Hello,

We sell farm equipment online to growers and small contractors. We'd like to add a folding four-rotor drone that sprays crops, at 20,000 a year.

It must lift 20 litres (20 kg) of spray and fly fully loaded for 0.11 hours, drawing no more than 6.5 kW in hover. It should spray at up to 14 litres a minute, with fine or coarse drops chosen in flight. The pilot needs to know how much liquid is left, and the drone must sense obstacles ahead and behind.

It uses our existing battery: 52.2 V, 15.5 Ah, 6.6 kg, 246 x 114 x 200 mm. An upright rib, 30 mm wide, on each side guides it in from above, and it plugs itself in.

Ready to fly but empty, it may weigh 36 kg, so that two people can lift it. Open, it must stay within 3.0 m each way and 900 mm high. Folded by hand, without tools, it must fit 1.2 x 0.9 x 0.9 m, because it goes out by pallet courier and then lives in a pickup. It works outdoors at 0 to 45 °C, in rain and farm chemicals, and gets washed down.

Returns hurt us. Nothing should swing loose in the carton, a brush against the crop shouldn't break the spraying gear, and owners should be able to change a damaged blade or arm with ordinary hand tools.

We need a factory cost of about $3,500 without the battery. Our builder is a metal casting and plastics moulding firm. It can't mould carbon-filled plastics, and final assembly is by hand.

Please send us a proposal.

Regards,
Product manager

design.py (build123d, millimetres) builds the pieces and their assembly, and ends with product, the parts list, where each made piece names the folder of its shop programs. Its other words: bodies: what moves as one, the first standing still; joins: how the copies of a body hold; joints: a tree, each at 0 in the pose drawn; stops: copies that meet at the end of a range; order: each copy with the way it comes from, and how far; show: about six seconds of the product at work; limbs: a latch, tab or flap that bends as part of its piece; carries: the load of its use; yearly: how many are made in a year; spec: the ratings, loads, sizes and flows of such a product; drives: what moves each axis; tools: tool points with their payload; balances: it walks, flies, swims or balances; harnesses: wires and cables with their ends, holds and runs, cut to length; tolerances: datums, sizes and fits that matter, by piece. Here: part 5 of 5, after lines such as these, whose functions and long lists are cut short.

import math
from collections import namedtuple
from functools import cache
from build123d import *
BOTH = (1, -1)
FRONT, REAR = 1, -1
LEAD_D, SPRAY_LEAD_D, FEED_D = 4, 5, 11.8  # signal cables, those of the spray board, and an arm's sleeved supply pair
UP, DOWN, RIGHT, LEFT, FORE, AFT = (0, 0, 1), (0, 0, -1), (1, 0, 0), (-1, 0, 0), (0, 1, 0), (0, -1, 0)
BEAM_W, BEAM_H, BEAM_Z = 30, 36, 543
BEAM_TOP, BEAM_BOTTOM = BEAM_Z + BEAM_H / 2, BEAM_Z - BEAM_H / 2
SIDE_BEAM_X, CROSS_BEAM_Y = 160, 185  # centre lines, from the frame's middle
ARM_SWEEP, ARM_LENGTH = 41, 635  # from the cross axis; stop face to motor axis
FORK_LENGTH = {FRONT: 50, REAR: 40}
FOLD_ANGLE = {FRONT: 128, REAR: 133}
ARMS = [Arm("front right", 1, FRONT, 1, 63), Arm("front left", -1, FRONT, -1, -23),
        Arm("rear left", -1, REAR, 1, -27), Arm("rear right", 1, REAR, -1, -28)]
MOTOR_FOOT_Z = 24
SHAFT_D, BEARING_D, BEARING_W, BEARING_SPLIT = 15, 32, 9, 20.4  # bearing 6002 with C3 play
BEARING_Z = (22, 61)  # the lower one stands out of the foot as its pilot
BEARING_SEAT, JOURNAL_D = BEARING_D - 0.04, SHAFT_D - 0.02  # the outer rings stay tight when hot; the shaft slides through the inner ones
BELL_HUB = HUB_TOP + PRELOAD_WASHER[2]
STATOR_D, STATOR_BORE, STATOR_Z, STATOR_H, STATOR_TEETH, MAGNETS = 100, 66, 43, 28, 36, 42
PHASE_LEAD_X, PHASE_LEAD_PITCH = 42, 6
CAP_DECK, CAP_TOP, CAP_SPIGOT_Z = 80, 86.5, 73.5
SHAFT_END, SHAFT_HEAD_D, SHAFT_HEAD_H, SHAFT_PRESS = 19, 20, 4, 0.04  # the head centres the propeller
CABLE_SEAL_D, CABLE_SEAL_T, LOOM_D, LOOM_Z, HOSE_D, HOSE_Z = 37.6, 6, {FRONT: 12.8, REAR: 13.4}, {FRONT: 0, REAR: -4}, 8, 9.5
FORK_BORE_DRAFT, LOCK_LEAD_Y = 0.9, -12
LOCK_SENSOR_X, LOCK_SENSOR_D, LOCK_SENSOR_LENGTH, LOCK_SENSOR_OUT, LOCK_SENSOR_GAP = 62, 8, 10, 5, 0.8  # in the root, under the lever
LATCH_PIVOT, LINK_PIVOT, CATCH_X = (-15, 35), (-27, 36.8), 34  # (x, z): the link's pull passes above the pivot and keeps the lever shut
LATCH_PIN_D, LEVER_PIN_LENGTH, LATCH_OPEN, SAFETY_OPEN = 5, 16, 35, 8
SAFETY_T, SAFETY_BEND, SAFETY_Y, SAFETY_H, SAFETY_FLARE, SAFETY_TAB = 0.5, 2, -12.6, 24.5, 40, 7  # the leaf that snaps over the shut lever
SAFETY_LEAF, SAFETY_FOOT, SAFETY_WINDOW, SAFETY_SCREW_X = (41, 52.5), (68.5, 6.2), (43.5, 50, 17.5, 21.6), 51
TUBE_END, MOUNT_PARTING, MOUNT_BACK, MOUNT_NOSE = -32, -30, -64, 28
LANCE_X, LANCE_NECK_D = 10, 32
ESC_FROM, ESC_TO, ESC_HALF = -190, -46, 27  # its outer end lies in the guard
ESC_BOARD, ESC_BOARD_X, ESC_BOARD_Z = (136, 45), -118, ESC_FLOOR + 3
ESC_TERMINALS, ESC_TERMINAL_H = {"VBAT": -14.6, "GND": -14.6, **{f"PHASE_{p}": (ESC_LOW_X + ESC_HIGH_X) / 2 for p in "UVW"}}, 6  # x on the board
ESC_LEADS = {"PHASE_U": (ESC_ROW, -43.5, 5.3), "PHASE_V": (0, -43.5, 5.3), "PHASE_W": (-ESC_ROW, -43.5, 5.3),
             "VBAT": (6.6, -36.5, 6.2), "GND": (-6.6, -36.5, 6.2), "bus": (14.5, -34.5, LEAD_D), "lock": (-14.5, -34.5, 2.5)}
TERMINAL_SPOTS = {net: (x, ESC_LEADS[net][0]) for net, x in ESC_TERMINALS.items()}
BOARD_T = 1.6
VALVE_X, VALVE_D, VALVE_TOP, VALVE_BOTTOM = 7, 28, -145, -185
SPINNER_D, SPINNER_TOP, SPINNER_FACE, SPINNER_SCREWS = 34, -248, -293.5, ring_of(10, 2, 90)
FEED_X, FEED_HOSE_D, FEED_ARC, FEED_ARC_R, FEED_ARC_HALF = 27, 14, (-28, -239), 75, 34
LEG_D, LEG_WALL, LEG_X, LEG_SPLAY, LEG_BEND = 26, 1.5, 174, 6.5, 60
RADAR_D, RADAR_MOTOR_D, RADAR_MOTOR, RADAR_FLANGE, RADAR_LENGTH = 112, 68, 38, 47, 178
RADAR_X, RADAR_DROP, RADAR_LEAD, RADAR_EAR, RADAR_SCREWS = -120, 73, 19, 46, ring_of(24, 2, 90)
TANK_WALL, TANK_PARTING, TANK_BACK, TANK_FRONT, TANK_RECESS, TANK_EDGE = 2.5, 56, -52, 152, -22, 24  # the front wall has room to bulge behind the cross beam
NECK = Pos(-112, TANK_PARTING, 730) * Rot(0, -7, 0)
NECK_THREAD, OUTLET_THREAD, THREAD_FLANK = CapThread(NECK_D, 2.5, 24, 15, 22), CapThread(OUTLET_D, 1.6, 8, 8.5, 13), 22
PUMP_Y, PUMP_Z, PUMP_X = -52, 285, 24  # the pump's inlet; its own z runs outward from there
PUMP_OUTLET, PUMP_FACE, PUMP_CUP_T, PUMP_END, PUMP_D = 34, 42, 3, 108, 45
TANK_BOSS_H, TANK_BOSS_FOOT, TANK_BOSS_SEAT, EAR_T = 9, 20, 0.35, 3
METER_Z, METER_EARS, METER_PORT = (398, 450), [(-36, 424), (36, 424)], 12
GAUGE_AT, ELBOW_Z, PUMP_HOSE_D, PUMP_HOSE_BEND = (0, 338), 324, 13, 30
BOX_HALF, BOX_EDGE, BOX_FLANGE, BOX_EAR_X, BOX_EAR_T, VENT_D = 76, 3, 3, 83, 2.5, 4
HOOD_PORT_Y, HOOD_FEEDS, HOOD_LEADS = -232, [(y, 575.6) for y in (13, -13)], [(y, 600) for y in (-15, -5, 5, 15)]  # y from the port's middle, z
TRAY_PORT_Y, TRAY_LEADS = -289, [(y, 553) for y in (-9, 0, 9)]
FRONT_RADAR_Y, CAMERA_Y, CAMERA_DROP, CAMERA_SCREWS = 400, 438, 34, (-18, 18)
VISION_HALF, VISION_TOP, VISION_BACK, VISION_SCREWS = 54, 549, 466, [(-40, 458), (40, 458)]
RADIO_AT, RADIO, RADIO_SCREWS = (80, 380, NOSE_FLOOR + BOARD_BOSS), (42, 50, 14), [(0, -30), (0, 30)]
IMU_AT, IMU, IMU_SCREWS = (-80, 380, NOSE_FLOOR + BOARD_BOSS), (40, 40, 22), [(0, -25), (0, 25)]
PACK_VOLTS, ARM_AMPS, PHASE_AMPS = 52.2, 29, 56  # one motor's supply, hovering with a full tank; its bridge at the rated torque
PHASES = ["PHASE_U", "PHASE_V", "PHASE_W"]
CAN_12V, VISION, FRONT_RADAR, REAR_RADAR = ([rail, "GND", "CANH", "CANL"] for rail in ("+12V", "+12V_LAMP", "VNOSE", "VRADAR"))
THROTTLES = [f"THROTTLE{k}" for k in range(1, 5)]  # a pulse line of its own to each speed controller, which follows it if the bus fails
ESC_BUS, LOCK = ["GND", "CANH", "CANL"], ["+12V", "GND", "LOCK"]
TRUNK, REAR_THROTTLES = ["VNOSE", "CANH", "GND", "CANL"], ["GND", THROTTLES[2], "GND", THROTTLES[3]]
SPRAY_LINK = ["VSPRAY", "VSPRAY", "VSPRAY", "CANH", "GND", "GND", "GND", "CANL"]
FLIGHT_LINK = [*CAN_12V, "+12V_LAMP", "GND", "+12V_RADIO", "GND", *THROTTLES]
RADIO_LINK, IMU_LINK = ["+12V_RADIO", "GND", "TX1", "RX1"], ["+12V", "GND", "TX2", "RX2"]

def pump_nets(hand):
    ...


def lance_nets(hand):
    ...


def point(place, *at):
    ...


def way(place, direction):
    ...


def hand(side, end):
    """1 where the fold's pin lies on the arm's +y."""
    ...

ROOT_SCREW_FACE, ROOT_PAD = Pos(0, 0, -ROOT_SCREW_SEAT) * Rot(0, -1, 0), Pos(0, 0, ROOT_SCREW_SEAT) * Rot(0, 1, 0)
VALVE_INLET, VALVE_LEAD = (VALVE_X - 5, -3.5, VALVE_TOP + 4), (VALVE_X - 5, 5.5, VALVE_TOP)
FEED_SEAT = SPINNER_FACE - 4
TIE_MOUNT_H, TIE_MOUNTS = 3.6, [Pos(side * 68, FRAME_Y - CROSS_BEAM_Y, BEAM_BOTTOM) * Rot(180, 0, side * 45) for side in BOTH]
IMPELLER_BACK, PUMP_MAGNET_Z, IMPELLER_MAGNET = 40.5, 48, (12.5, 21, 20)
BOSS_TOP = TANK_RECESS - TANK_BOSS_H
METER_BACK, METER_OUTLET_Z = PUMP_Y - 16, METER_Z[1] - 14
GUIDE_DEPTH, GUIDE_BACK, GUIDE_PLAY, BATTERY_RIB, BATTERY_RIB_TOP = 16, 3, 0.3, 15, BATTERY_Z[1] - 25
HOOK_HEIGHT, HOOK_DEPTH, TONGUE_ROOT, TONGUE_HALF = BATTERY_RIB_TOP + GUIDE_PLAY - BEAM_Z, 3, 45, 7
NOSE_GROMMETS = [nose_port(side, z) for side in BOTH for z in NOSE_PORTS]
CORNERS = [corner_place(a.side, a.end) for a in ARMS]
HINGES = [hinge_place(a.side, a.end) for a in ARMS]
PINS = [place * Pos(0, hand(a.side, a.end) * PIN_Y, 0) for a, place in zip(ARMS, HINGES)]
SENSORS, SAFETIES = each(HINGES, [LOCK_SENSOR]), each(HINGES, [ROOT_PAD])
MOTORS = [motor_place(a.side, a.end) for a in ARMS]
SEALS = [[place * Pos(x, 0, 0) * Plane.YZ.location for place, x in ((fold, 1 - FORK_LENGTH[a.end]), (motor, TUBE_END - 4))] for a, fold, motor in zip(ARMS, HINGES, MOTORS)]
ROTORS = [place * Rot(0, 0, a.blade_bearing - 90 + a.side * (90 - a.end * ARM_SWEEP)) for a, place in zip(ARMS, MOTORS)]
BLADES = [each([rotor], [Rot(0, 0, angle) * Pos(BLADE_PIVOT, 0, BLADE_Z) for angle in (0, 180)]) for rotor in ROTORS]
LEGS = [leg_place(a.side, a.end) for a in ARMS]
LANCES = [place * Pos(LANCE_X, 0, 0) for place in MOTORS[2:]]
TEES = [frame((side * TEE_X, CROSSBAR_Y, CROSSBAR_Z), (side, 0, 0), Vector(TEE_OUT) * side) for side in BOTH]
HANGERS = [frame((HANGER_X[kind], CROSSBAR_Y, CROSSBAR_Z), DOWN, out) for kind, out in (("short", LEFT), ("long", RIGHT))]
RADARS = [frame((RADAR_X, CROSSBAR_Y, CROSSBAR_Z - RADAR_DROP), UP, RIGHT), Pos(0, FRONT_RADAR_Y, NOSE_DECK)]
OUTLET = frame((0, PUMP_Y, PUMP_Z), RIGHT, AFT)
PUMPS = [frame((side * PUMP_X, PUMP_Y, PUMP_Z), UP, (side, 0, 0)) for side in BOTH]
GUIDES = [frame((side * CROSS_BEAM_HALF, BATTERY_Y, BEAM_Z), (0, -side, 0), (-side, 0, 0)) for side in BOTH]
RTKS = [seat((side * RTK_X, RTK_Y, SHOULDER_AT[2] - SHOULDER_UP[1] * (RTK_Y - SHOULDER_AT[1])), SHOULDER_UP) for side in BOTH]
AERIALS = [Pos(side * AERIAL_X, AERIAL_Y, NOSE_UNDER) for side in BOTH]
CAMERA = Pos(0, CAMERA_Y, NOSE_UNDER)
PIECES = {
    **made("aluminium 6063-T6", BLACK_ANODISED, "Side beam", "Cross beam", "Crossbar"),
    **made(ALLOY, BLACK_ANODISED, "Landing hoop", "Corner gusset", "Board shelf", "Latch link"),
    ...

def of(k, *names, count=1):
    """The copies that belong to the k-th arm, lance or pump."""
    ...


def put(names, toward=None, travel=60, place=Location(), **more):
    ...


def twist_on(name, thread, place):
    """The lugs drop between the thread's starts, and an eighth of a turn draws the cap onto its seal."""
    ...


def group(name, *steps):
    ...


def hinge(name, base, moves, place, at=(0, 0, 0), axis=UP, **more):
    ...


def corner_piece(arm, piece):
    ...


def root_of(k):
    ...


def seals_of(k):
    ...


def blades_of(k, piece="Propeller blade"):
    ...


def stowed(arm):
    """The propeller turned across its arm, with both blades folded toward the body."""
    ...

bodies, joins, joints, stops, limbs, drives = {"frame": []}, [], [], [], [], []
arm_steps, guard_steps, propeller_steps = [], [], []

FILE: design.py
for k, (arm, fold, motor, rotor) in enumerate(zip(ARMS, HINGES, MOTORS, ROTORS)):
    name, flip = arm.name, hand(arm.side, arm.end)
    one = lambda piece: f"{piece}-{k + 1}"
    bracket, root, tube, blades, seals = corner_piece(arm, "bracket"), root_of(k), f"Arm tube {name}-1", blades_of(k), seals_of(k)
    lens, setting = f"{name.split()[0].title()} lamp lens-{k % 2 + 1}", one("Latch setting screw, nylon patch")
    striker, sensor, bushes = one("Latch striker"), one("Arm lock sensor, thread lock"), of(k, "Hinge bush", count=2)
    outer, inner, spars = of(k, "Bearing outer ring", count=2), of(k, "Bearing inner ring", count=2), blades_of(k, "Blade spar")
    washers, guard_screws, terminals = of(k, "Friction washer", count=4), of(k, "Guard screw, thread lock", count=4), of(k, "ESC terminal", count=len(ESC_TERMINALS))
    bodies[f"{name} arm"] = [
        root, tube, lens, seals[1], striker, sensor, *bushes, *terminals, *of(k, "Safety catch", "Safety catch screw, thread lock"),
        *outer, *guard_screws, *of(k, "Guard joining screw", "ESC board screw, nylon patch", count=3), *of(k, "Root screw, thread lock", "Thermal pad", count=2),
        *of(k, "Motor screw, thread lock", count=4), *of(k, "ESC lid screw, nylon patch", count=6),
        *of(k, "Motor mount", "Motor guard A", "Motor guard B", "Motor base", "Motor stator", "Motor winding", "ESC case", "ESC lid", "ESC board",
            "ESC gasket", "ESC grommet", "ESC washer", "ESC fixing screw, thread lock")]
    bodies[f"{name} propeller"] = [
        *inner, *washers, *of(k, "Hub screw, thread lock", count=4), *of(k, "Cooling cover screw, thread lock", "Pivot bolt", "Pivot nut", count=2),
        *of(k, "Motor shaft", "Shaft circlip", "Preload wave washer", "Motor magnet ring", "Bell cap", "Cooling cover", "Propeller hub", "Propeller clamp")]
    bodies[f"{name} lever"], bodies[f"{name} link"] = of(k, "Latch lever"), [setting, *of(k, "Latch link", "Link pin", "Link clip")]
    joins += [[tube, root, "glue"], [tube, one("Motor mount"), "glue"], [one("Motor stator"), one("Motor base"), "glue"], [lens, one("ESC case"), "glue"],
              *([piece, one("ESC case"), "glue"] for piece in (one("ESC board"), *of(k, "Thermal pad", count=2))),
              [one("ESC gasket"), one("ESC lid"), "glue"], [one("ESC grommet"), one("ESC case"), "press"],
              [one("Motor magnet ring"), one("Bell cap"), "glue"], [one("Motor shaft"), one("Bell cap"), "press"], [one("Lever pin"), bracket, "press"],
              [seals[0], bracket, "press"], [seals[1], tube, "press"], *([terminal, one("ESC board"), "solder"] for terminal in terminals)]
    joins += [*([ring, one("Motor base"), "press"] for ring in outer), *([piece, root, "press"] for piece in (striker, *bushes)),
              *([ring, one("Motor shaft"), "glue"] for ring in inner),  # retaining compound, which sets under the wave washer's preload
              *([*pair, "overmould"] for bush, spar, blade in zip(of(k, "Blade bush", count=2), spars, blades) for pair in ((bush, spar), (bush, blade), (spar, blade)))]
    limbs.append({"name": f"{name} safety catch", "of": one("Safety catch"), "box": [[SAFETY_LEAF[0] - 1, SAFETY_Y - 8, 3], [SAFETY_LEAF[1] + 1, SAFETY_Y + 1, 40]],
                  "at": point(SAFETIES[k], SAFETY_LEAF[0], SAFETY_Y, 3), "axis": way(SAFETIES[k], RIGHT), "range": [0, SAFETY_OPEN]})

    first = {f"{name} latch": LATCH_OPEN, **stowed(arm)}
    if arm.end == REAR:  # the front arm of that side folds first, and its lever is shut again
        ahead = ARMS[3 - k]
        first |= {**stowed(ahead), f"{ahead.name} arm fold": FOLD_ANGLE[FRONT]}
    joints += [
        # shut, the lever lies past dead centre, and its barb in the safety catch
        hinge(f"{name} latch", "frame", f"{name} lever", fold, (LATCH_PIVOT[0], 0, LATCH_PIVOT[1]), AFT, range=[0, LATCH_OPEN], after={f"{name} safety catch": SAFETY_OPEN},
              holds_by=of(k, "Safety catch", "Latch lever")),
        hinge(f"{name} latch link", f"{name} lever", f"{name} link", fold, (LINK_PIVOT[0], 0, LINK_PIVOT[1]), FORE, range=[0, 31], after={f"{name} latch": LATCH_OPEN},
              holds_by=[setting, striker]),
        hinge(f"{name} arm fold", "frame", f"{name} arm", PINS[k], axis=(0, 0, flip), range=[0, FOLD_ANGLE[arm.end]], after=first, holds_by=[setting, striker]),
        hinge(f"{name} rotor", f"{name} arm", f"{name} propeller", motor, (0, 0, STATOR_Z))]
    for n, (blade, place) in enumerate(zip(blades, BLADES[k])):
        bodies[f"{name} blade {n + 1}"] = [blade, spars[n], f"Blade bush-{2 * k + n + 1}"]
        joints.append(hinge(f"{name} blade fold {n + 1}", f"{name} propeller", f"{name} blade {n + 1}", place, range=[-90, 90], holds_by=[washers[2 * n + 1], blade]))
    stops += [{"joint": f"{name} arm fold", "at": angle, "between": [root, bracket]} for angle in (0, FOLD_ANGLE[arm.end])]
    drives.append({"joint": f"{name} rotor", "by": [one("Motor stator"), one("Motor magnet ring")], "rated": 9, "peak": 14.3, "speed": 3080 * 6})

    arm_steps += [
        group(f"{name} bell", put(one("Bell cap")), put(one("Motor magnet ring"), DOWN, 20, motor), put(one("Motor shaft"), UP, 80, motor),
              put(one("Preload wave washer"), DOWN, 60, motor)),
        group(f"{name} motor", put(one("Motor base")), put([outer[1], inner[1]], UP, 20, motor),
              put([outer[0], inner[0]], DOWN, 20, motor), put(of(k, "Motor stator", "Motor winding"), UP, 45, motor), put(f"@{name} bell", UP, 70, motor),
              put(one("Shaft circlip"), DOWN, 10, motor), put(one("Cooling cover"), UP, 20, motor),
              put(of(k, "Cooling cover screw, thread lock", count=2), UP, 20, motor)),
        group(f"{name} bridge", put(one("ESC board")), put(terminals, UP, 10, motor)),
        group(f"{name} controller", put(one("ESC case")), put(lens, LEFT, 10, motor), put(of(k, "Thermal pad", count=2), UP, 40, motor), put(f"@{name} bridge", UP, 40, motor),
              put(of(k, "ESC board screw, nylon patch", count=3), UP, 40, motor), put(one("ESC grommet"), UP, 30, motor)),
        group(f"{name} knuckle", put(root), put(bushes[0], UP, 20, fold), put(bushes[1], DOWN, 20, fold), put(striker, RIGHT, 20, fold)),
        group(f"{name} boom", put(tube), put(f"@{name} knuckle", LEFT, 100, fold), put(of(k, "Root screw, thread lock", count=2), DOWN, 20, fold * ROOT_SCREW_FACE),
              put(one("Safety catch"), UP, 20, SAFETIES[k]), put([one("Safety catch screw, thread lock"), sensor], UP, 20, SAFETIES[k]),
              put(one("ESC lid"), RIGHT, 180, motor), put(one("Motor mount"), RIGHT, 50, motor), put(one("ESC washer"), DOWN, 20, motor),
              put(one("ESC fixing screw, thread lock"), DOWN, 20, motor), put(one("ESC gasket"), DOWN, 20, motor),
              put(f"@{name} motor", UP, 30, motor), put(of(k, "Motor screw, thread lock", count=4), DOWN, 50, motor)),
        put(f"@{name} boom", RIGHT, 40, fold), put(one("Hinge pin"), UP, 60, fold), put(one("Conical spring washer"), DOWN, 20, fold), put(one("Pin screw, thread lock"), DOWN, 20, fold),
        group(f"{name} stirrup", put(one("Latch link")), put(setting, RIGHT, 15, fold)),
        put(f"@{name} stirrup", UP, 30, fold), put(one("Latch lever"), UP, 30, fold), put(one("Lever pin"), AFT, 25, fold),
        put(one("Link pin"), AFT, 30, fold), put(one("Link clip"), UP, 20, fold),
        put(seals[0], LEFT, 12, fold), put(seals[1], RIGHT, 75, motor), put(f"@{name} controller", DOWN, 45, motor), put(of(k, "ESC lid screw, nylon patch", count=6), UP, 50, motor)]

    guard_steps += [put(one("Motor guard B"), AFT, 70, motor), put(guard_screws[2:], AFT, 50, motor)]
    if arm.end == REAR:
        n, side = k - 2, name.split()[1]
        part = lambda piece: f"{piece}-{n + 1}"
        bodies[f"{name} arm"] += [*of(n, "Lance neck", "Lance shell A", "Lance shell B", "Solenoid valve", "Feed hose", "Feed nipple", "Atomizer motor", "Atomizer shroud", "Feed plate"),
                                  *of(n, "Lance screw", count=3), *of(n, "Shroud screw, nylon patch", count=2)]
        bodies[f"{side} disc"] = of(n, "Atomizer motor shaft", "Atomizer disc", "Disc nut")
        joins += [[part("Feed nipple"), part("Atomizer shroud"), "press"], [part("Feed hose"), part("Feed nipple"), "press"], [part("Feed hose"), part("Solenoid valve"), "press"],
                  [part("Feed plate"), part("Atomizer shroud"), "weld"], *([part("Lance neck"), shell, "clamp"] for shell in of(n, "Lance shell A", "Lance shell B"))]
        joints.append(hinge(f"{side} atomizer", f"{name} arm", f"{side} disc", LANCES[n], (0, 0, SPINNER_FACE)))
        drives.append({"joint": f"{side} atomizer", "by": of(n, "Atomizer motor", "Atomizer motor shaft"), "rated": 0.07, "peak": 0.15, "speed": 16000 * 6})
        guard_steps += [
            group(f"{side} gallery", put(part("Atomizer shroud")), put(part("Feed plate"), DOWN, 10, motor)),
            group(f"{side} spray head", put(of(n, "Atomizer motor", "Atomizer motor shaft")), put(f"@{side} gallery", DOWN, 50, motor),
                  put(of(n, "Shroud screw, nylon patch", count=2), DOWN, 40, motor), put(part("Feed nipple"), UP, 70, motor), put(part("Atomizer disc"), DOWN, 30, motor),
                  put(part("Disc nut"), DOWN, 20, motor)),
            put(part("Lance neck"), FORE, 40, motor), put(part("Lance shell B"), AFT, 40, motor),  # hose and valve lead are first drawn through the neck
            put(part("Solenoid valve"), FORE, 40, motor), put(f"@{side} spray head", FORE, 60, motor),
            # feed and pump hoses are bent and pushed onto their spigots
            put(part("Feed hose"), in_place="threaded"), put(part("Lance shell A"), FORE, 40, motor), put(of(n, "Lance screw", count=3), FORE, 40, motor)]
    guard_steps += [put(one("Motor guard A"), FORE, 70, motor), put([*guard_screws[:2], *of(k, "Guard joining screw", count=3)], FORE, 70, motor)]

    propeller_steps += [  # spar and blade are moulded over the bush, not pushed on
        *(group(f"{name} moulding {n + 1}", put(f"Blade bush-{2 * k + n + 1}"), put(spars[n], UP, 30, rotor), put(blade, UP, 30, rotor)) for n, blade in enumerate(blades)),
        group(f"{name} blade pair", put(one("Propeller hub")), put(washers[0::2], UP, 30, rotor), *(put(f"@{name} moulding {n}", UP, 30, rotor) for n in (1, 2)),
              put(washers[1::2], UP, 20, rotor),
              put(one("Propeller clamp"), UP, 20, rotor), put(of(k, "Pivot bolt", count=2), UP, 50, rotor), put(of(k, "Pivot nut", count=2), DOWN, 20, rotor)),
        put(f"@{name} blade pair", UP, 30, rotor), put(of(k, "Hub screw, thread lock", count=4), UP, 50, rotor)]

pump_steps = []
for k, (side, pump) in enumerate(zip(("right", "left"), PUMPS)):
    one, case = (lambda piece: f"{piece}-{k + 1}"), f"Pump motor {side}-1"
    front_ring, rear_ring = of(k, "Thrust washer", count=2)
    bodies[f"{side} pump drive"], bodies[f"{side} impeller"] = of(k, "Pump drive magnet"), of(k, "Pump impeller", "Impeller magnet", "Impeller bush")
    joins += [[one("Impeller magnet"), one("Pump impeller"), "overmould"], [one("Pump spindle"), one("Pump cup"), "overmould"], [rear_ring, one("Pump cup"), "overmould"],
              [one("Pump elbow"), one("Pump housing"), "weld"],
              [one("Impeller bush"), one("Pump impeller"), "press"], [one("Pump hose"), one("Pump elbow"), "press"], [one("Pump hose"), "Flowmeter-1", "press"], ["Tank-1", one("Load cell"), "rests"]]
    joints += [hinge(f"{side} pump", "frame", f"{side} pump drive", pump, (0, 0, 90)), hinge(f"{side} pump impeller", "frame", f"{side} impeller", pump, (0, 0, PUMP_MAGNET_Z))]
    drives.append({"joint": f"{side} pump", "by": [case, one("Pump drive magnet")], "rated": 0.08, "peak": 0.16, "speed": 12000 * 6})
    pump_steps += [  # impeller and cup are moulded over their inserts, not pushed on
        group(f"{side} wet wheel", put(one("Impeller magnet")), put(one("Pump impeller"), DOWN, 40, pump), put(one("Impeller bush"), DOWN, 40, pump)),
        group(f"{side} pump unit", put(one("Pump spindle")), put(rear_ring, UP, 10, pump), put(one("Pump cup"), UP, 40, pump),
              put(f"@{side} wet wheel", DOWN, 40, pump), put(front_ring, DOWN, 20, pump),
              put(one("Pump O-ring"), DOWN, 30, pump), put(one("Pump housing"), DOWN, 30, pump), put([case, one("Pump drive magnet")], UP, 40, pump),
              put(of(k, "Pump screw", count=4), UP, 18, pump), put(one("Pump elbow"), UP, 20), put(one("Inlet O-ring"), DOWN, 10, pump)),
        put(f"@{side} pump unit", UP, 20, pump)]

for k, name in enumerate(("rear radar", "front radar")):
    bodies[f"{name} array"] = of(k, "Radar array")
    joints.append(hinge(f"{name} scan", "frame", f"{name} array", RADARS[k], (0, 0, RADAR_MOTOR)))
    drives.append({"joint": f"{name} scan", "by": of(k, "Radar base", "Radar array"), "rated": 0.05, "peak": 0.12, "speed": 900 * 6})
bodies["camera"] = ["Camera head-1"]
joints.append(hinge("camera tilt", "frame", "camera", CAMERA, (0, 0, -CAMERA_DROP), RIGHT, range=[-90, 20]))
drives.append({"joint": "camera tilt", "by": ["Camera yoke-1", "Camera head-1"], "rated": 0.03, "peak": 0.06, "speed": 90})
# the cap seals are stretched on, and the standoffs clinched into holes of their nominal size
joins += [["Tank outlet-1", "Tank-1", "weld"], ["Cap seal-1", "Tank cap-1", "press"], *([stud, "Tank-1", "weld"] for stud in of(0, "Tank boss", count=5)),
          ["Cap seal-2", "Tank sieve-1", "press"], ["Vent valve-1", "Tank cap-1", "snap"], ["Battery-1", "Battery latch guide-1", "snap"],
          ["Power socket-1", "Power board-1", "solder"], *([standoff, "Board shelf-1", "press"] for standoff in of(0, "Standoff", count=7)),
          *([f"{piece}-{n}", f"{base}-1", "glue"] for piece, n, base in (
              ("Hood gasket", 1, "Board shelf"), ("Tray gasket", 1, "Board shelf"), ("Socket gasket", 1, "Power socket"), ("Socket gasket", 2, "Power hood"),
              ("Nose gasket", 1, "Nose tray"), ("Vent membrane", 1, "Tail tray"), ("Vent membrane", 2, "Nose tray"), ("Vision head", 1, "Nose cover"))),
          # the grommet blocks are bedded in sealant
          *([copy, base, "glue"] for piece, base in (("Hood grommet", "Power hood-1"), ("Tray grommet", "Tail tray-1"), ("Tie mount", "Cross beam-2")) for copy in of(0, piece, count=2)),
          *([grommet, "Nose tray-1", "press"] for grommet in of(0, "Nose grommet", count=4))]

SIDES = (RIGHT, LEFT)
frame_steps = [
    put(of(0, "Side beam", count=2)), put(of(0, "Cross beam", count=2), UP),
    *(put(corner_piece(a, "bracket"), UP, 30, place) for a, place in zip(ARMS, CORNERS)), put(of(0, "Corner gusset", count=2), UP), put(of(0, "Frame bolt, thread lock", count=8), UP)]
for n, ends in enumerate(((0, 3), (1, 2))):
    frame_steps += [
        group(f"skid {n + 1}", put(f"Landing hoop-{n + 1}"), *(step for k in ends for step in (
            put(corner_piece(ARMS[k], "leg socket"), DOWN, 80, LEGS[k]), put(of(k, "Leg screw, thread lock", count=2), SIDES[n], 45, LEGS[k])))),
        put(f"@skid {n + 1}", DOWN), put(of(ends[1], "Frame bolt, thread lock", count=4), DOWN), put(of(n, "Leg socket bolt", count=2), UP),
        put(of(n, "Leg socket nut", count=2), DOWN, 12)]
frame_steps += [
    group("radar bar", put(of(0, "Radar base", "Radar array", "Radar dome")),
          *(step for n, (kind, hanger) in enumerate(zip(("short", "long"), HANGERS)) for step in (put(f"Radar hanger {kind}-1", UP, 50, hanger), put(f"Radar screw, nylon patch-{n + 1}", UP, 50, hanger))),
          put("Crossbar-1", RIGHT, 280),
          *(step for n, hanger in enumerate(HANGERS) for step in (put(f"Crossbar screw-{n + 3}", AFT, 45, hanger), put(f"Lock nut-{n + 5}", FORE, 20, hanger)))),
    put(["Tee half B-1", "Tee half A-2"], DOWN, 40, TEES[0]), put("@radar bar", UP, 60, TEES[0]), put(["Tee half A-1", "Tee half B-2"], UP, 40, TEES[0]),
    *(step for n, tee in enumerate(TEES) for step in (put(of(n, "Tee screw", "Crossbar screw"), UP, 50, tee), put(of(n, "Lock nut", count=2), DOWN, 20, tee))),
    put(["Battery latch guide-1", "Battery guide-1"], UP), put(of(0, "Guide bolt", count=4), UP), put(of(0, "Guide nut", count=4), DOWN, 20),
    put(of(0, "Load cell", count=2), UP), put([*of(0, "Load cell bolt, thread lock", count=4), *of(0, "Tie mount", count=2)], DOWN)]
board_screws = of(0, "Board screw", count=16)
board_steps = [
    group("power module", put("Board shelf-1"), put([*of(0, "Standoff", count=7), "Tray gasket-1"], DOWN, 15), put(["Power board-1", "Hood gasket-1"], UP),
          put(["Power socket-1", *of(0, "Socket contact", count=2)], UP),
          put([*of(0, "Power board screw, nylon patch", count=3), *of(0, "Socket screw, nylon patch", count=2), "Socket gasket-1"], UP)),
    group("avionics", put("Nose tray-1"), put([*of(0, "Radio antenna", count=2), "Vent membrane-2"], DOWN), put(of(1, "Antenna nut, nylon patch", count=2), UP, 130),
          *(put(f"Nose grommet-{n + 1}", UP, 10, port) for n, port in enumerate(NOSE_GROMMETS)),
          group("gimbal", put(["Camera yoke-1", "Camera head-1"]), put("Foot O-ring-1", UP)), put("@gimbal", DOWN), put(of(0, "Camera screw, nylon patch", count=2), UP, 140),
          put(["Cable board-1", "Flight board-1", "Radio unit-1", "Inertial unit-1"], UP, 130), put([*board_screws[4:], "Nose gasket-1"], UP, 130)),
    put("@power module", UP), put(of(0, "Tray bolt", count=2), UP), put(of(0, "Tray nut", count=2), DOWN),
    put("@avionics", DOWN), put(of(1, "Tray bolt", count=2), DOWN, 90), put(of(1, "Tray nut", count=2), UP)]
tank_steps = [
    group("spray tank", put("Tank-1"), put([*of(0, "Tank boss", count=5), "Tank outlet-1"], AFT), *pump_steps, put(["Flowmeter-1", "Level gauge-1"], AFT),
          put(of(0, "Tank screw", count=5), AFT), put(of(0, "Pump hose", count=2), in_place="threaded"), put("Outlet filter-1", AFT, 70), put("Filter seal-1", AFT),
          twist_on("Filter cap-1", OUTLET_THREAD, OUTLET), group("basket", put("Tank sieve-1"), put("Cap seal-2", DOWN, 50, NECK)), put("@basket", UP, 60, NECK),
          group("filler lid", put("Tank cap-1"), put(["Cap seal-1", "Vent valve-1"], DOWN, 30, NECK)), twist_on("@filler lid", NECK_THREAD, NECK)),
    put("@spray tank", UP, 360), *(put(f"Tank keeper screw, nylon patch-{n + 1}", side) for n, side in enumerate(SIDES))]
cover_steps = [
    group("spray module", put("Tail tray-1"), put("Vent membrane-1", DOWN), put("Spray board-1", UP, 80), put(board_screws[:4], UP, 80), put(of(0, "Tray grommet", count=2), UP)),
    group("hood", put("Power hood-1"), put(of(0, "Hood grommet", count=2), DOWN), put("Socket gasket-2", UP)),
    put("@spray module", DOWN), put("@hood", UP), put([*of(0, "Hood screw", count=4), *of(0, "Power board screw, nylon patch", count=5)[3:]], UP),
    group("tail", put("Tail cover-1"), put(of(0, "RTK antenna", count=2), UP, 20, RTKS[0]), put(of(0, "Antenna nut, nylon patch", count=2), DOWN, 20, RTKS[0])),
    put("@tail", AFT, 140), put([*of(0, "Tail bolt, nylon patch", count=2), *of(0, "Tail screw", count=4)], AFT),
    group("nose", put("Nose cover-1"), put("Vision head-1", DOWN), put(of(2, "Nose screw", count=2), DOWN),
          group("front radar", put(of(1, "Radar base", "Radar array", "Radar dome")), put("Foot O-ring-2", DOWN)), put("@front radar", UP),
          put(of(1, "Radar screw, nylon patch", count=2), DOWN)),
    put("@nose", UP), put(of(0, "Nose screw", count=4), DOWN, 20)]
ORDER = [*frame_steps, *board_steps, *tank_steps, *arm_steps, *guard_steps, *cover_steps, *propeller_steps, put("Battery-1", UP, 300)]


def running(turns, spraying):
    """All drives after so many turns of the rotors."""
    return {**{f"{a.name} rotor": a.spin * 360 * turns for a in ARMS}, "front radar scan": 120 * turns, "rear radar scan": 120 * turns,
            **{f"{side} {drive}": 720 * spraying for side in ("left", "right") for drive in ("atomizer", "pump", "pump impeller")}}


HOVER_THRUST, PUMP_BAR = 142, 2.4
FLOWS = [*({"of": "water", "bar": PUMP_BAR, "in": (0, TANK_RECESS, PUMP_Z), "out": (side * METER_PORT, METER_BACK - 2, METER_OUTLET_Z), "bore": 4} for side in BOTH),
         *({"of": "water", "bar": PUMP_BAR, "in": point(lance, *VALVE_INLET[:2], VALVE_TOP), "out": point(lance, FEED_X, 0, FEED_SEAT - 7), "bore": 4} for lance in LANCES)]
LOADS = [*({"on": f"Motor mount-{k + 1}", "newtons": HOVER_THRUST, "way": way(motor, UP), "at": point(motor, 0, 0, MOTOR_FOOT_Z)} for k, motor in enumerate(MOTORS)),
         *({"in": housing, "bar": PUMP_BAR} for housing in of(0, "Pump housing", count=2))]
PARKED = {joint: value + a.spin * 360 * 8 * joint.endswith("rotor") for a in ARMS for joint, value in stowed(a).items()}
SHOW = [{"move": {**running(2, 0), "camera tilt": -70}, "seconds": 1.2},
        {"move": running(8, 6), "seconds": 2.6, "steady": True},
        {"move": {**PARKED, **{f"{a.name} safety catch": SAFETY_OPEN for a in ARMS}, "camera tilt": 0}, "seconds": 0.8},
        {"move": {f"{a.name} latch": LATCH_OPEN for a in ARMS}, "seconds": 0.4},
        {"move": {**{f"{a.name} safety catch": 0 for a in ARMS}, **{f"{a.name} arm fold": FOLD_ANGLE[FRONT] for a in ARMS[:2]}}, "seconds": 1.1},
        {"move": {**{f"{a.name} latch": 0 for a in ARMS[:2]}, **{f"{a.name} arm fold": FOLD_ANGLE[REAR] for a in ARMS[2:]}}, "seconds": 1.1}]
BATTERY_LATCH = {"name": "battery latch", "of": "Battery latch guide-1", "box": [[-8, TONGUE_ROOT + 1, -1], [8, HOOK_HEIGHT + 27, 7]],
                 "at": point(GUIDES[0], 0, TONGUE_ROOT + 1, GUIDE_BACK / 2), "axis": way(GUIDES[0], LEFT), "range": [0, 5]}
SHAFT_SEAT_Z = (BELL_HUB + CAP_TOP) / 2

TOLERANCES = {"Bell cap": {"features": [{"at": [0, 0, SHAFT_SEAT_Z], "size": "H6"}]},
              "Motor base": {"features": [{"at": [BEARING_SEAT / 2, 0, z + BEARING_W / 2], "size": "H6"} for z in BEARING_Z]},
              "Motor shaft": {"features": [{"at": [(SHAFT_D + SHAFT_PRESS) / 2, 0, SHAFT_SEAT_Z], "size": "h5"}, {"at": [JOURNAL_D / 2, 0, STATOR_Z], "size": "h5"}]}}

# VBAT, 52.2 V, 120 A in a loaded hover and 350 A peak: battery, whose main switch and BMS cut everything, through the blade socket to the power board
#   each rotor motor, 29 A and 88 A peak: XT90 and AWG8 to its ESC board, which limits the current; three AWG10 phases; a lead with CAN and a throttle line;
#   12 V of the ESC board for the arm's lock sensor
# VSPRAY, 52.2 V, 9 A, ceramic fuse 12 A: spray board; pumps (1.9 A) and atomizers (2.3 A) have their own drivers, with PWM and tacho lines and 3 A fuses;
#   valves (0.1 A) on low-side switches; rear radar (0.3 A); 12 V for the flowmeter and the level gauge
# VNOSE, 52.2 V, 1 A, fuse 2.5 A: cable board; front radar (0.3 A); 12 V for the flight board, inertial unit and camera; 12 V for the vision head; 12 V for the radio
# +12V of the power board, 0.3 A: RTK antennas and load cells. The flight board stops the drives over CAN and over the throttle lines
FOLD_SLACK, HOSE_SLACK = 69, 4
ARM_LOOM = {end: FORK_LENGTH[end] + ARM_LENGTH + TUBE_END + FOLD_SLACK for end in BOTH}
SIGNAL_COLOURS = ["white", "blue", "yellow", "green", "orange", "violet"]
POWER, SPRAY, HUB, FLIGHT = (f"{name} board-1" for name in ("Power", "Spray", "Cable", "Flight"))


def plug(board, number, **more):
    return {"board": board, "ref": f"J{number}", "keyed": "numbered colour sleeve", **more}


def lead(copy, at, out, place=Location(), by="lead", **more):
    return {"on": copy, "by": by, "at": point(place, *at), "out": way(place, out), **more}


def hold(at, along, place=Location(), **how):
    return {"at": point(place, *at), "along": way(place, along), **how}


def through(place, *spots):
    return [point(place, *spot) for spot in spots]


def sided(side, *spots):
    return [(side * x, y, z) for x, y, z in spots]


def braided(*via):
    return {"via": list(via), "cover": "braid"}


def cores(nets, amps):
    """Pin to pin: supply red, ground black, signals in their own colours."""
    colours = iter(SIGNAL_COLOURS)
    return [[net, str(pin), str(pin), *(("black", amps) if net == "GND" else ("red", amps) if net == nets[0] or net[0] == "+" else (next(colours), 0.1))]
            for pin, net in enumerate(nets, 1)]


def cable(start, end, nets, mm2, d, amps):
    return {"kind": f"{len(nets)}x{mm2} twisted flexible cable", "d": d, "from": start, "to": end, "cores": cores(nets, amps)}


def wires(start, end, nets, size, amps):
    return [[net, f"{start}.{pin}", f"{end}.{pin}", f"{size} {colour}", load] for net, pin, _, colour, load in cores(nets, amps)]


def single(name, after, start, end, route, *kind, **holds):
    """One cable from end a to end b."""
    return {"name": name, "after": after, "ends": {"a": start, "b": end}, "holds": holds, "runs": [["a", *route, "b"]], "cables": [cable("a", "b", *kind)]}


def at_hood(side, spot):
    return hold((side * BOX_HALF, HOOD_PORT_Y + spot[0], spot[1]), (side, 0, 0), by=f"Hood grommet-{1 + (side < 0)}", after="@hood")


def at_tray(side, spot):
    return hold((side * BOX_HALF, TRAY_PORT_Y + spot[0], spot[1]), (side, 0, 0), by=f"Tray grommet-{1 + (side < 0)}", after="@spray module")


def at_nose(n):
    return hold((0, 0, -1), UP, NOSE_GROMMETS[n], by=f"Nose grommet-{n + 1}")


def at_esc(k, name):
    return hold((ESC_TO - 1, *ESC_LEADS[name][:2]), LEFT, MOTORS[k], by=f"ESC grommet-{k + 1}", after=f"@{ARMS[k].name} controller")


def lug(k, net):
    (x, y), terminals = TERMINAL_SPOTS[net], dict(zip(ESC_TERMINALS, of(k, "ESC terminal", count=len(ESC_TERMINALS))))
    return lead(terminals[net], (ESC_BOARD_X + x, y, ESC_BOARD_Z + BOARD_T + ESC_TERMINAL_H), RIGHT, MOTORS[k], "ring M4", row=way(MOTORS[k], UP),
                mm2=6 if net in PHASES else 10)  # lugs R5.5-4 and R8-4


def arm_harness(k):
    """Supply and bus of one speed controller; the slack that the fold takes lies in the tube, between the two seals."""
    arm, side, motor = ARMS[k], ARMS[k].side, MOTORS[k]
    ends = {"supply": plug(POWER, 2 + k), "command": plug(HUB, 2 + k) if arm.end == FRONT else plug(POWER, 4 + k),
            "VBAT": lug(k, "VBAT"), "GND": lug(k, "GND"), "bus": plug(f"ESC board-{k + 1}", 6)}
    holds = {name: hold((0, LOOM_Z[arm.end], 0), UP, place, by=seal) for name, place, seal in zip(("root", "pod"), SEALS[k], seals_of(k))}
    holds["feed"] = at_hood(side, HOOD_FEEDS[arm.end == REAR])
    runs = [braided("root", ARM_LOOM[arm.end], "pod"), braided("supply", 11.4, "feed")]
    for name, (outside, inside) in {"VBAT": (73, 78), "GND": (73, 78), "bus": (75, 106)}.items():
        holds[f"case {name}"] = at_esc(k, name)
        runs.append(["pod", outside, point(motor, -16, ESC_LEADS[name][0] * 0.7, -20), f"case {name}", inside, name])
    cables = [cable("command", "bus", [*ESC_BUS, f"{THROTTLES[k]}>THROTTLE"], 0.14, LEAD_D, 0.1)]
    if arm.end == FRONT:  # a lead from the tail to the nose shares its ties: supply and bus on the right, the rear arms' throttle lines on the left
        ends |= {"tail": plug(POWER, 12 + k), "nose": plug(HUB, 1 + 3 * k, fitted_in_place=True)}
        ends["command"]["fitted_in_place"] = True
        holds |= {name: hold((side * 151, y, BEAM_BOTTOM - 7), FORE, tie=f"Side beam-{k + 1}") for name, y in (("aft", -70), ("fore", 55))}
        holds |= {"hood": at_hood(side, HOOD_LEADS[3]), "low": at_nose(2 * k), "high": at_nose(2 * k + 1)}
        runs += [braided("feed", 230, *sided(side, (112, -190, 586), (134, -150, 565), (136, -138, 520)), "aft", 127, "fore", 184,
                         *sided(side, (140, 120, 503), (134, 160, 494), (150, 186, 497)), "root"),
                 ["command", 105, "high", 135, *sided(side, (118, 196, 490), (142, 185, 498)), "root"],
                 ["tail", 115, (side * 30, -238, 604), "hood", 235, *sided(side, (108, -190, 602), (134, -150, 565), (136, -138, 520)), "aft"],
                 ["fore", 230, *sided(side, (136, 120, 490), (120, 190, 470)), "low", 95, "nose"]]
        cables.append(cable("tail", "nose", (TRUNK, REAR_THROTTLES)[k], 0.25, LEAD_D, (1, 0.1)[k]))
    else:
        ends |= {"spray": plug(SPRAY, 7 - k), "valve": lead(f"Solenoid valve-{k - 1}", VALVE_LEAD, UP, LANCES[k - 2])}
        holds |= {"hood": at_hood(side, HOOD_LEADS[1]), "tray": at_tray(side, TRAY_LEADS[2])}
        runs += [["pod", 190, *through(motor, (6, 4, -14), (LANCE_X, 4.5, -60), (LANCE_X, 4.5, -115)), "valve"], braided("feed", 135, (side * 140, -203, 589), "root"),
                 ["command", 85, (side * 44, -252, 604), "hood", 135, *sided(side, (106, -225, 600), (146, -199, 591)), "root"],
                 ["spray", 74, (side * 49, -268, 542), "tray", 185, *sided(side, (101, -262, 572), (104, -232, 594), (120, -206, 594), (146, -199, 590)), "root"]]
        cables.append(cable("spray", "valve", lance_nets("LR"[k - 2]), 0.34, SPRAY_LEAD_D, 2.4))
    pair = [[net, f"supply.{2 - pin}", f"{net}.1", f"AWG8 silicone {colour}", ARM_AMPS] for pin, (net, colour) in enumerate((("VBAT", "red"), ("GND", "black")))]
    return {"name": f"{arm.name} arm", "after": f"Link clip-{k + 1}", "ends": ends, "holds": holds, "runs": runs, "wires": pair, "cables": cables}


def lock_harness(k):
    """Threaded through the tube's wall before its housing goes on."""
    return single(f"{ARMS[k].name} lock", f"Link clip-{k + 1}", lead(f"Arm lock sensor, thread lock-{k + 1}", (0, 0, -LOCK_SENSOR_LENGTH), DOWN, SENSORS[k]),
                  plug(f"ESC board-{k + 1}", 7, fitted_in_place=True),
                  [555, point(HINGES[k], LOCK_SENSOR_X + 18, -5, 6), "pod", 75, point(MOTORS[k], -16, LOCK_LEAD_Y, -20), "case", 105], LOCK, 0.08, ESC_LEADS["lock"][2], 0.02,
                  pod=hold((LOCK_LEAD_Y, LOOM_Z[ARMS[k].end], 0), UP, SEALS[k][1], by=seals_of(k)[1]), case=at_esc(k, "lock"))


def phase_harness(k):
    """The motor's three leads pass either side of the lance's hose."""
    motor, ends, holds, runs, phase_wires = MOTORS[k], {}, {}, [], []
    for net, row, (y, z), colour in zip(PHASES, (1, 0, -1), ((24, -26), (14, -32), (-24, -26)), SIGNAL_COLOURS):
        ends |= {net: lug(k, net), f"coil {net}": lead(f"Motor winding-{k + 1}", (PHASE_LEAD_X, row * PHASE_LEAD_PITCH, MOTOR_FOOT_Z + 2), DOWN, motor)}
        holds[f"case {net}"] = at_esc(k, net)
        runs.append([f"coil {net}", 140, *through(motor, (39, row * 10, -4), (10, y, z)), f"case {net}", 24.3, net])
        phase_wires.append([net, f"{net}.1", f"coil {net}.1", f"AWG10 silicone {colour}", round(PHASE_AMPS * math.sqrt(2 / 3))])
    return {"name": f"{ARMS[k].name} phases", "after": f"Link clip-{k + 1}", "ends": ends, "holds": holds, "runs": runs, "wires": phase_wires}


def on_unit(copy, at, size, spot, by, **more):
    return lead(copy, (*spot, size[2]), UP, Pos(at), by, **more)


def coax(name, after, start, route, spot):
    return {"name": name, "after": after, "ends": {"a": start, "b": on_unit("Radio unit-1", RADIO_AT, RADIO, spot, "U.FL", exit=LEFT, keyed="numbered colour sleeve")},
            "runs": [["a", *route, "b"]], "cables": [{"kind": "coax", "d": 1.4, "from": "a", "to": "b"}]}


HARNESSES = [harness(k) for k in range(len(ARMS)) for harness in (arm_harness, lock_harness, phase_harness)]
for k, (side, name) in enumerate(zip(BOTH, ("right", "left"))):
    motor, lance, valve, letter = MOTORS[3 - k], LANCES[1 - k], f"Solenoid valve-{2 - k}", name[0].upper()
    HARNESSES += [
        {"name": f"{name} spray hose", "after": f"Link clip-{4 - k}",
         "ends": {"meter": lead("Flowmeter-1", (side * METER_PORT, METER_BACK - 4, METER_OUTLET_Z), AFT, by="fitting"), "valve": lead(valve, VALVE_INLET, UP, lance, "fitting")},
         "holds": {end: hold((0, HOSE_Z, 0), UP, place, by=seal) for end, place, seal in zip(("root", "pod"), SEALS[3 - k], seals_of(3 - k))},
         "runs": [["meter", 375, *sided(side, (45, -135, 436), (115, -160, 445), (134, -163, BEAM_Z), (146, -188, 594)), "root",
                   ARM_LOOM[REAR] + HOSE_SLACK, "pod", 185, *through(motor, (0, -2, -10), (LANCE_X, -3.2, -60), (LANCE_X, -3.2, -115)), "valve"]],
         "cables": [{"kind": f"black PU hose {HOSE_D}x6", "d": HOSE_D, "from": "meter", "to": "valve"}]},
        single(f"{name} atomizer", f"@{name} spray head", lead(f"Atomizer motor-{2 - k}", (2, 0, SPINNER_TOP), UP, lance),
               lead(valve, (2, 0, VALVE_BOTTOM), DOWN, lance, "JST XH 4", row=way(lance, FORE)), [63], lance_nets(letter)[:4], 0.34, 4.8, 2.3),
        single(f"{name} pump", "@spray tank", lead(f"Pump motor {name}-1", (20, 0, PUMP_END - 10), RIGHT, PUMPS[k], "M8 4"), plug(SPRAY, 2 + k),
               [290, *sided(side, (104, -66, 385), (84, -120, 436), (80, -182, 455)), "beam", 140, (side * 106, -262, 538), "tray", 90, (side * 38, -274, 544)],
               pump_nets(letter), 0.34, SPRAY_LEAD_D, 1.9, tray=at_tray(side, TRAY_LEADS[1]),
               beam=hold((0, 0, TIE_MOUNT_H + SPRAY_LEAD_D / 2 + 0.2), (side, 0, 0), TIE_MOUNTS[k], tie=f"Tie mount-{k + 1}")),
        single(f"{name} load cell", "@spray tank", lead(f"Load cell-{k + 1}", (side * SIDE_BEAM_X, -42, BEAM_TOP + 8), AFT), plug(POWER, 10 + k),
               [37, "beam", 205, *sided(side, (158, -118, 583), (135, -178, 604)), "hood", 100, (side * 36, -245, 604)], CAN_12V, 0.14, LEAD_D, 0.03,
               beam=hold((side * SIDE_BEAM_X, -77, BEAM_TOP + 2.2), AFT, tie=f"Side beam-{k + 1}"), hood=at_hood(side, HOOD_LEADS[2])),
        single(f"{name} RTK", "@spray tank", lead(f"RTK antenna-{k + 1}", (0, 0, -9), DOWN, RTKS[k]), plug(POWER, 8 + k),
               [115, *sided(side, (140, -228, 626), (108, -250, 616)), "hood", 63, (side * 53, -260, 603)], CAN_12V, 0.14, LEAD_D, 0.1, hood=at_hood(side, HOOD_LEADS[0])),
        coax(f"{name} aerial", "@avionics", lead(f"Radio antenna-{k + 1}", (0, 0, 9), UP, AERIALS[k]), ([90, (56, 342, 436)], [205, (-40, 344, 452), (30, 362, 440)])[k], (-12, -18 + 8 * k))]

HARNESSES += [
    {"name": "spray link", "after": "@power module", "ends": {"power": plug(POWER, 14), "spray": plug(SPRAY, 1)},
     "runs": [braided("power", 178, (18, -308, 606), (0, -309, 580), (-2, -311, 552), (20, -307, 535), "spray")], "wires": wires("power", "spray", SPRAY_LINK, "AWG20 silicone", 3)},
    {"name": "flight link", "after": "@avionics", "ends": {"hub": plug(HUB, 6), "flight": plug(FLIGHT, 1)},
     "runs": [["hub", 75, (0, 329, 445), "flight"]], "wires": wires("hub", "flight", FLIGHT_LINK, "AWG24", 0.8)},
    single("radio", "@avionics", on_unit("Radio unit-1", RADIO_AT, RADIO, (12, 0), "JST GH 4", row=FORE), plug(FLIGHT, 4), [95, (62, 376, 452)], RADIO_LINK, 0.14, LEAD_D, 0.7),
    single("inertial unit", "@avionics", on_unit("Inertial unit-1", IMU_AT, IMU, (0, 0), "JST GH 4", row=FORE), plug(FLIGHT, 5), [90, (-56, 376, 456)], IMU_LINK, 0.14, LEAD_D, 0.1),
    single("rear radar", "@spray tank", lead("Radar base-1", (RADAR_LEAD, 0, 0), DOWN, RADARS[0]), plug(SPRAY, 7),
           [160, (-158, -334, 198), (-178, -316, 238), "low", 126, "high", 185, *sided(-1, (135, -262, 470), (112, -272, 515)), "tray", 110, (-26, -280, 546)], REAR_RADAR, 0.25, SPRAY_LEAD_D, 0.3,
           tray=at_tray(-1, TRAY_LEADS[0]), **{name: hold((LEG_D / 2 + 2.7, 0, z), DOWN, LEGS[2], tie="Landing hoop-2") for name, z in (("low", 235), ("high", 110))}),
    single("flowmeter", "@spray tank", lead("Flowmeter-1", (0, METER_BACK, 412), AFT, by="M8 4"), plug(SPRAY, 6),
           [310, (40, -180, 436), (104, -255, 505), "tray", 110, (26, -280, 546)], CAN_12V, 0.25, SPRAY_LEAD_D, 0.2, tray=at_tray(1, TRAY_LEADS[0])),
    single("level gauge", "@spray tank", lead("Level gauge-1", (GAUGE_AT[0], BOSS_TOP - EAR_T - 2, GAUGE_AT[1] - 21), AFT),
           lead("Flowmeter-1", (-18, METER_BACK, 408), AFT, by="M5 3"), [150, (-10, -104, 356)], ["+12V", "GND", "LEVEL"], 0.14, 3, 0.02),
    single("front radar", "@avionics", lead("Radar base-2", (RADAR_LEAD, 0, 0), DOWN, RADARS[1]), plug(HUB, 5), [220, (70, 350, 490)], FRONT_RADAR, 0.25, 4.6, 0.3),
    single("vision head", "@avionics", lead("Vision head-1", (0, VISION_BACK, 535), AFT), plug(FLIGHT, 3), [182, (-28, 410, 500)], VISION, 0.25, 4.6, 0.8),
    single("camera", "@avionics", lead("Camera yoke-1", (-2, 0, 0), UP, CAMERA), plug(FLIGHT, 2), [95, (-5, 418, 444)], CAN_12V, 0.14, LEAD_D, 0.35),
    coax("camera video", "@avionics", lead("Camera yoke-1", (3.5, 0, 0), UP, CAMERA), [100, (24, 418, 428)], (-12, 18)),
    coax("vision video", "@avionics", lead("Vision head-1", (20, VISION_BACK, 535), AFT), [190, (10, 400, 490)], (-12, 10))]


product = {
    "name": "Folding agricultural spraying quadcopter drone",
    "yearly": 20000,
    "pieces": PIECES,
    "bodies": bodies,
    "joins": joins,
    "joints": joints,
    "stops": stops,
    "limbs": [BATTERY_LATCH, *limbs],
    "drives": drives,
    "tools": [{"on": "Tank-1", "at": [0, TANK_PARTING, 500], "payload_kg": 20}],
    "balances": True,  # it flies
    "harnesses": HARNESSES,
    "order": ORDER,
    "show": SHOW,
    "tolerances": TOLERANCES,
    "carries": [{"on": ["Tank-1"], "newtons": 200}],
    "spec": {"grams": 32000,  # 25.4 kg and the 6.6 kg battery
             "size": [None, None, 780], "volts": 52.2, "watts": 6500, "run_hours": 0.11, "use": "outdoor, wet", "celsius": [0, 45], "rpm": 2400, "flows": FLOWS, "loads": LOADS},
}
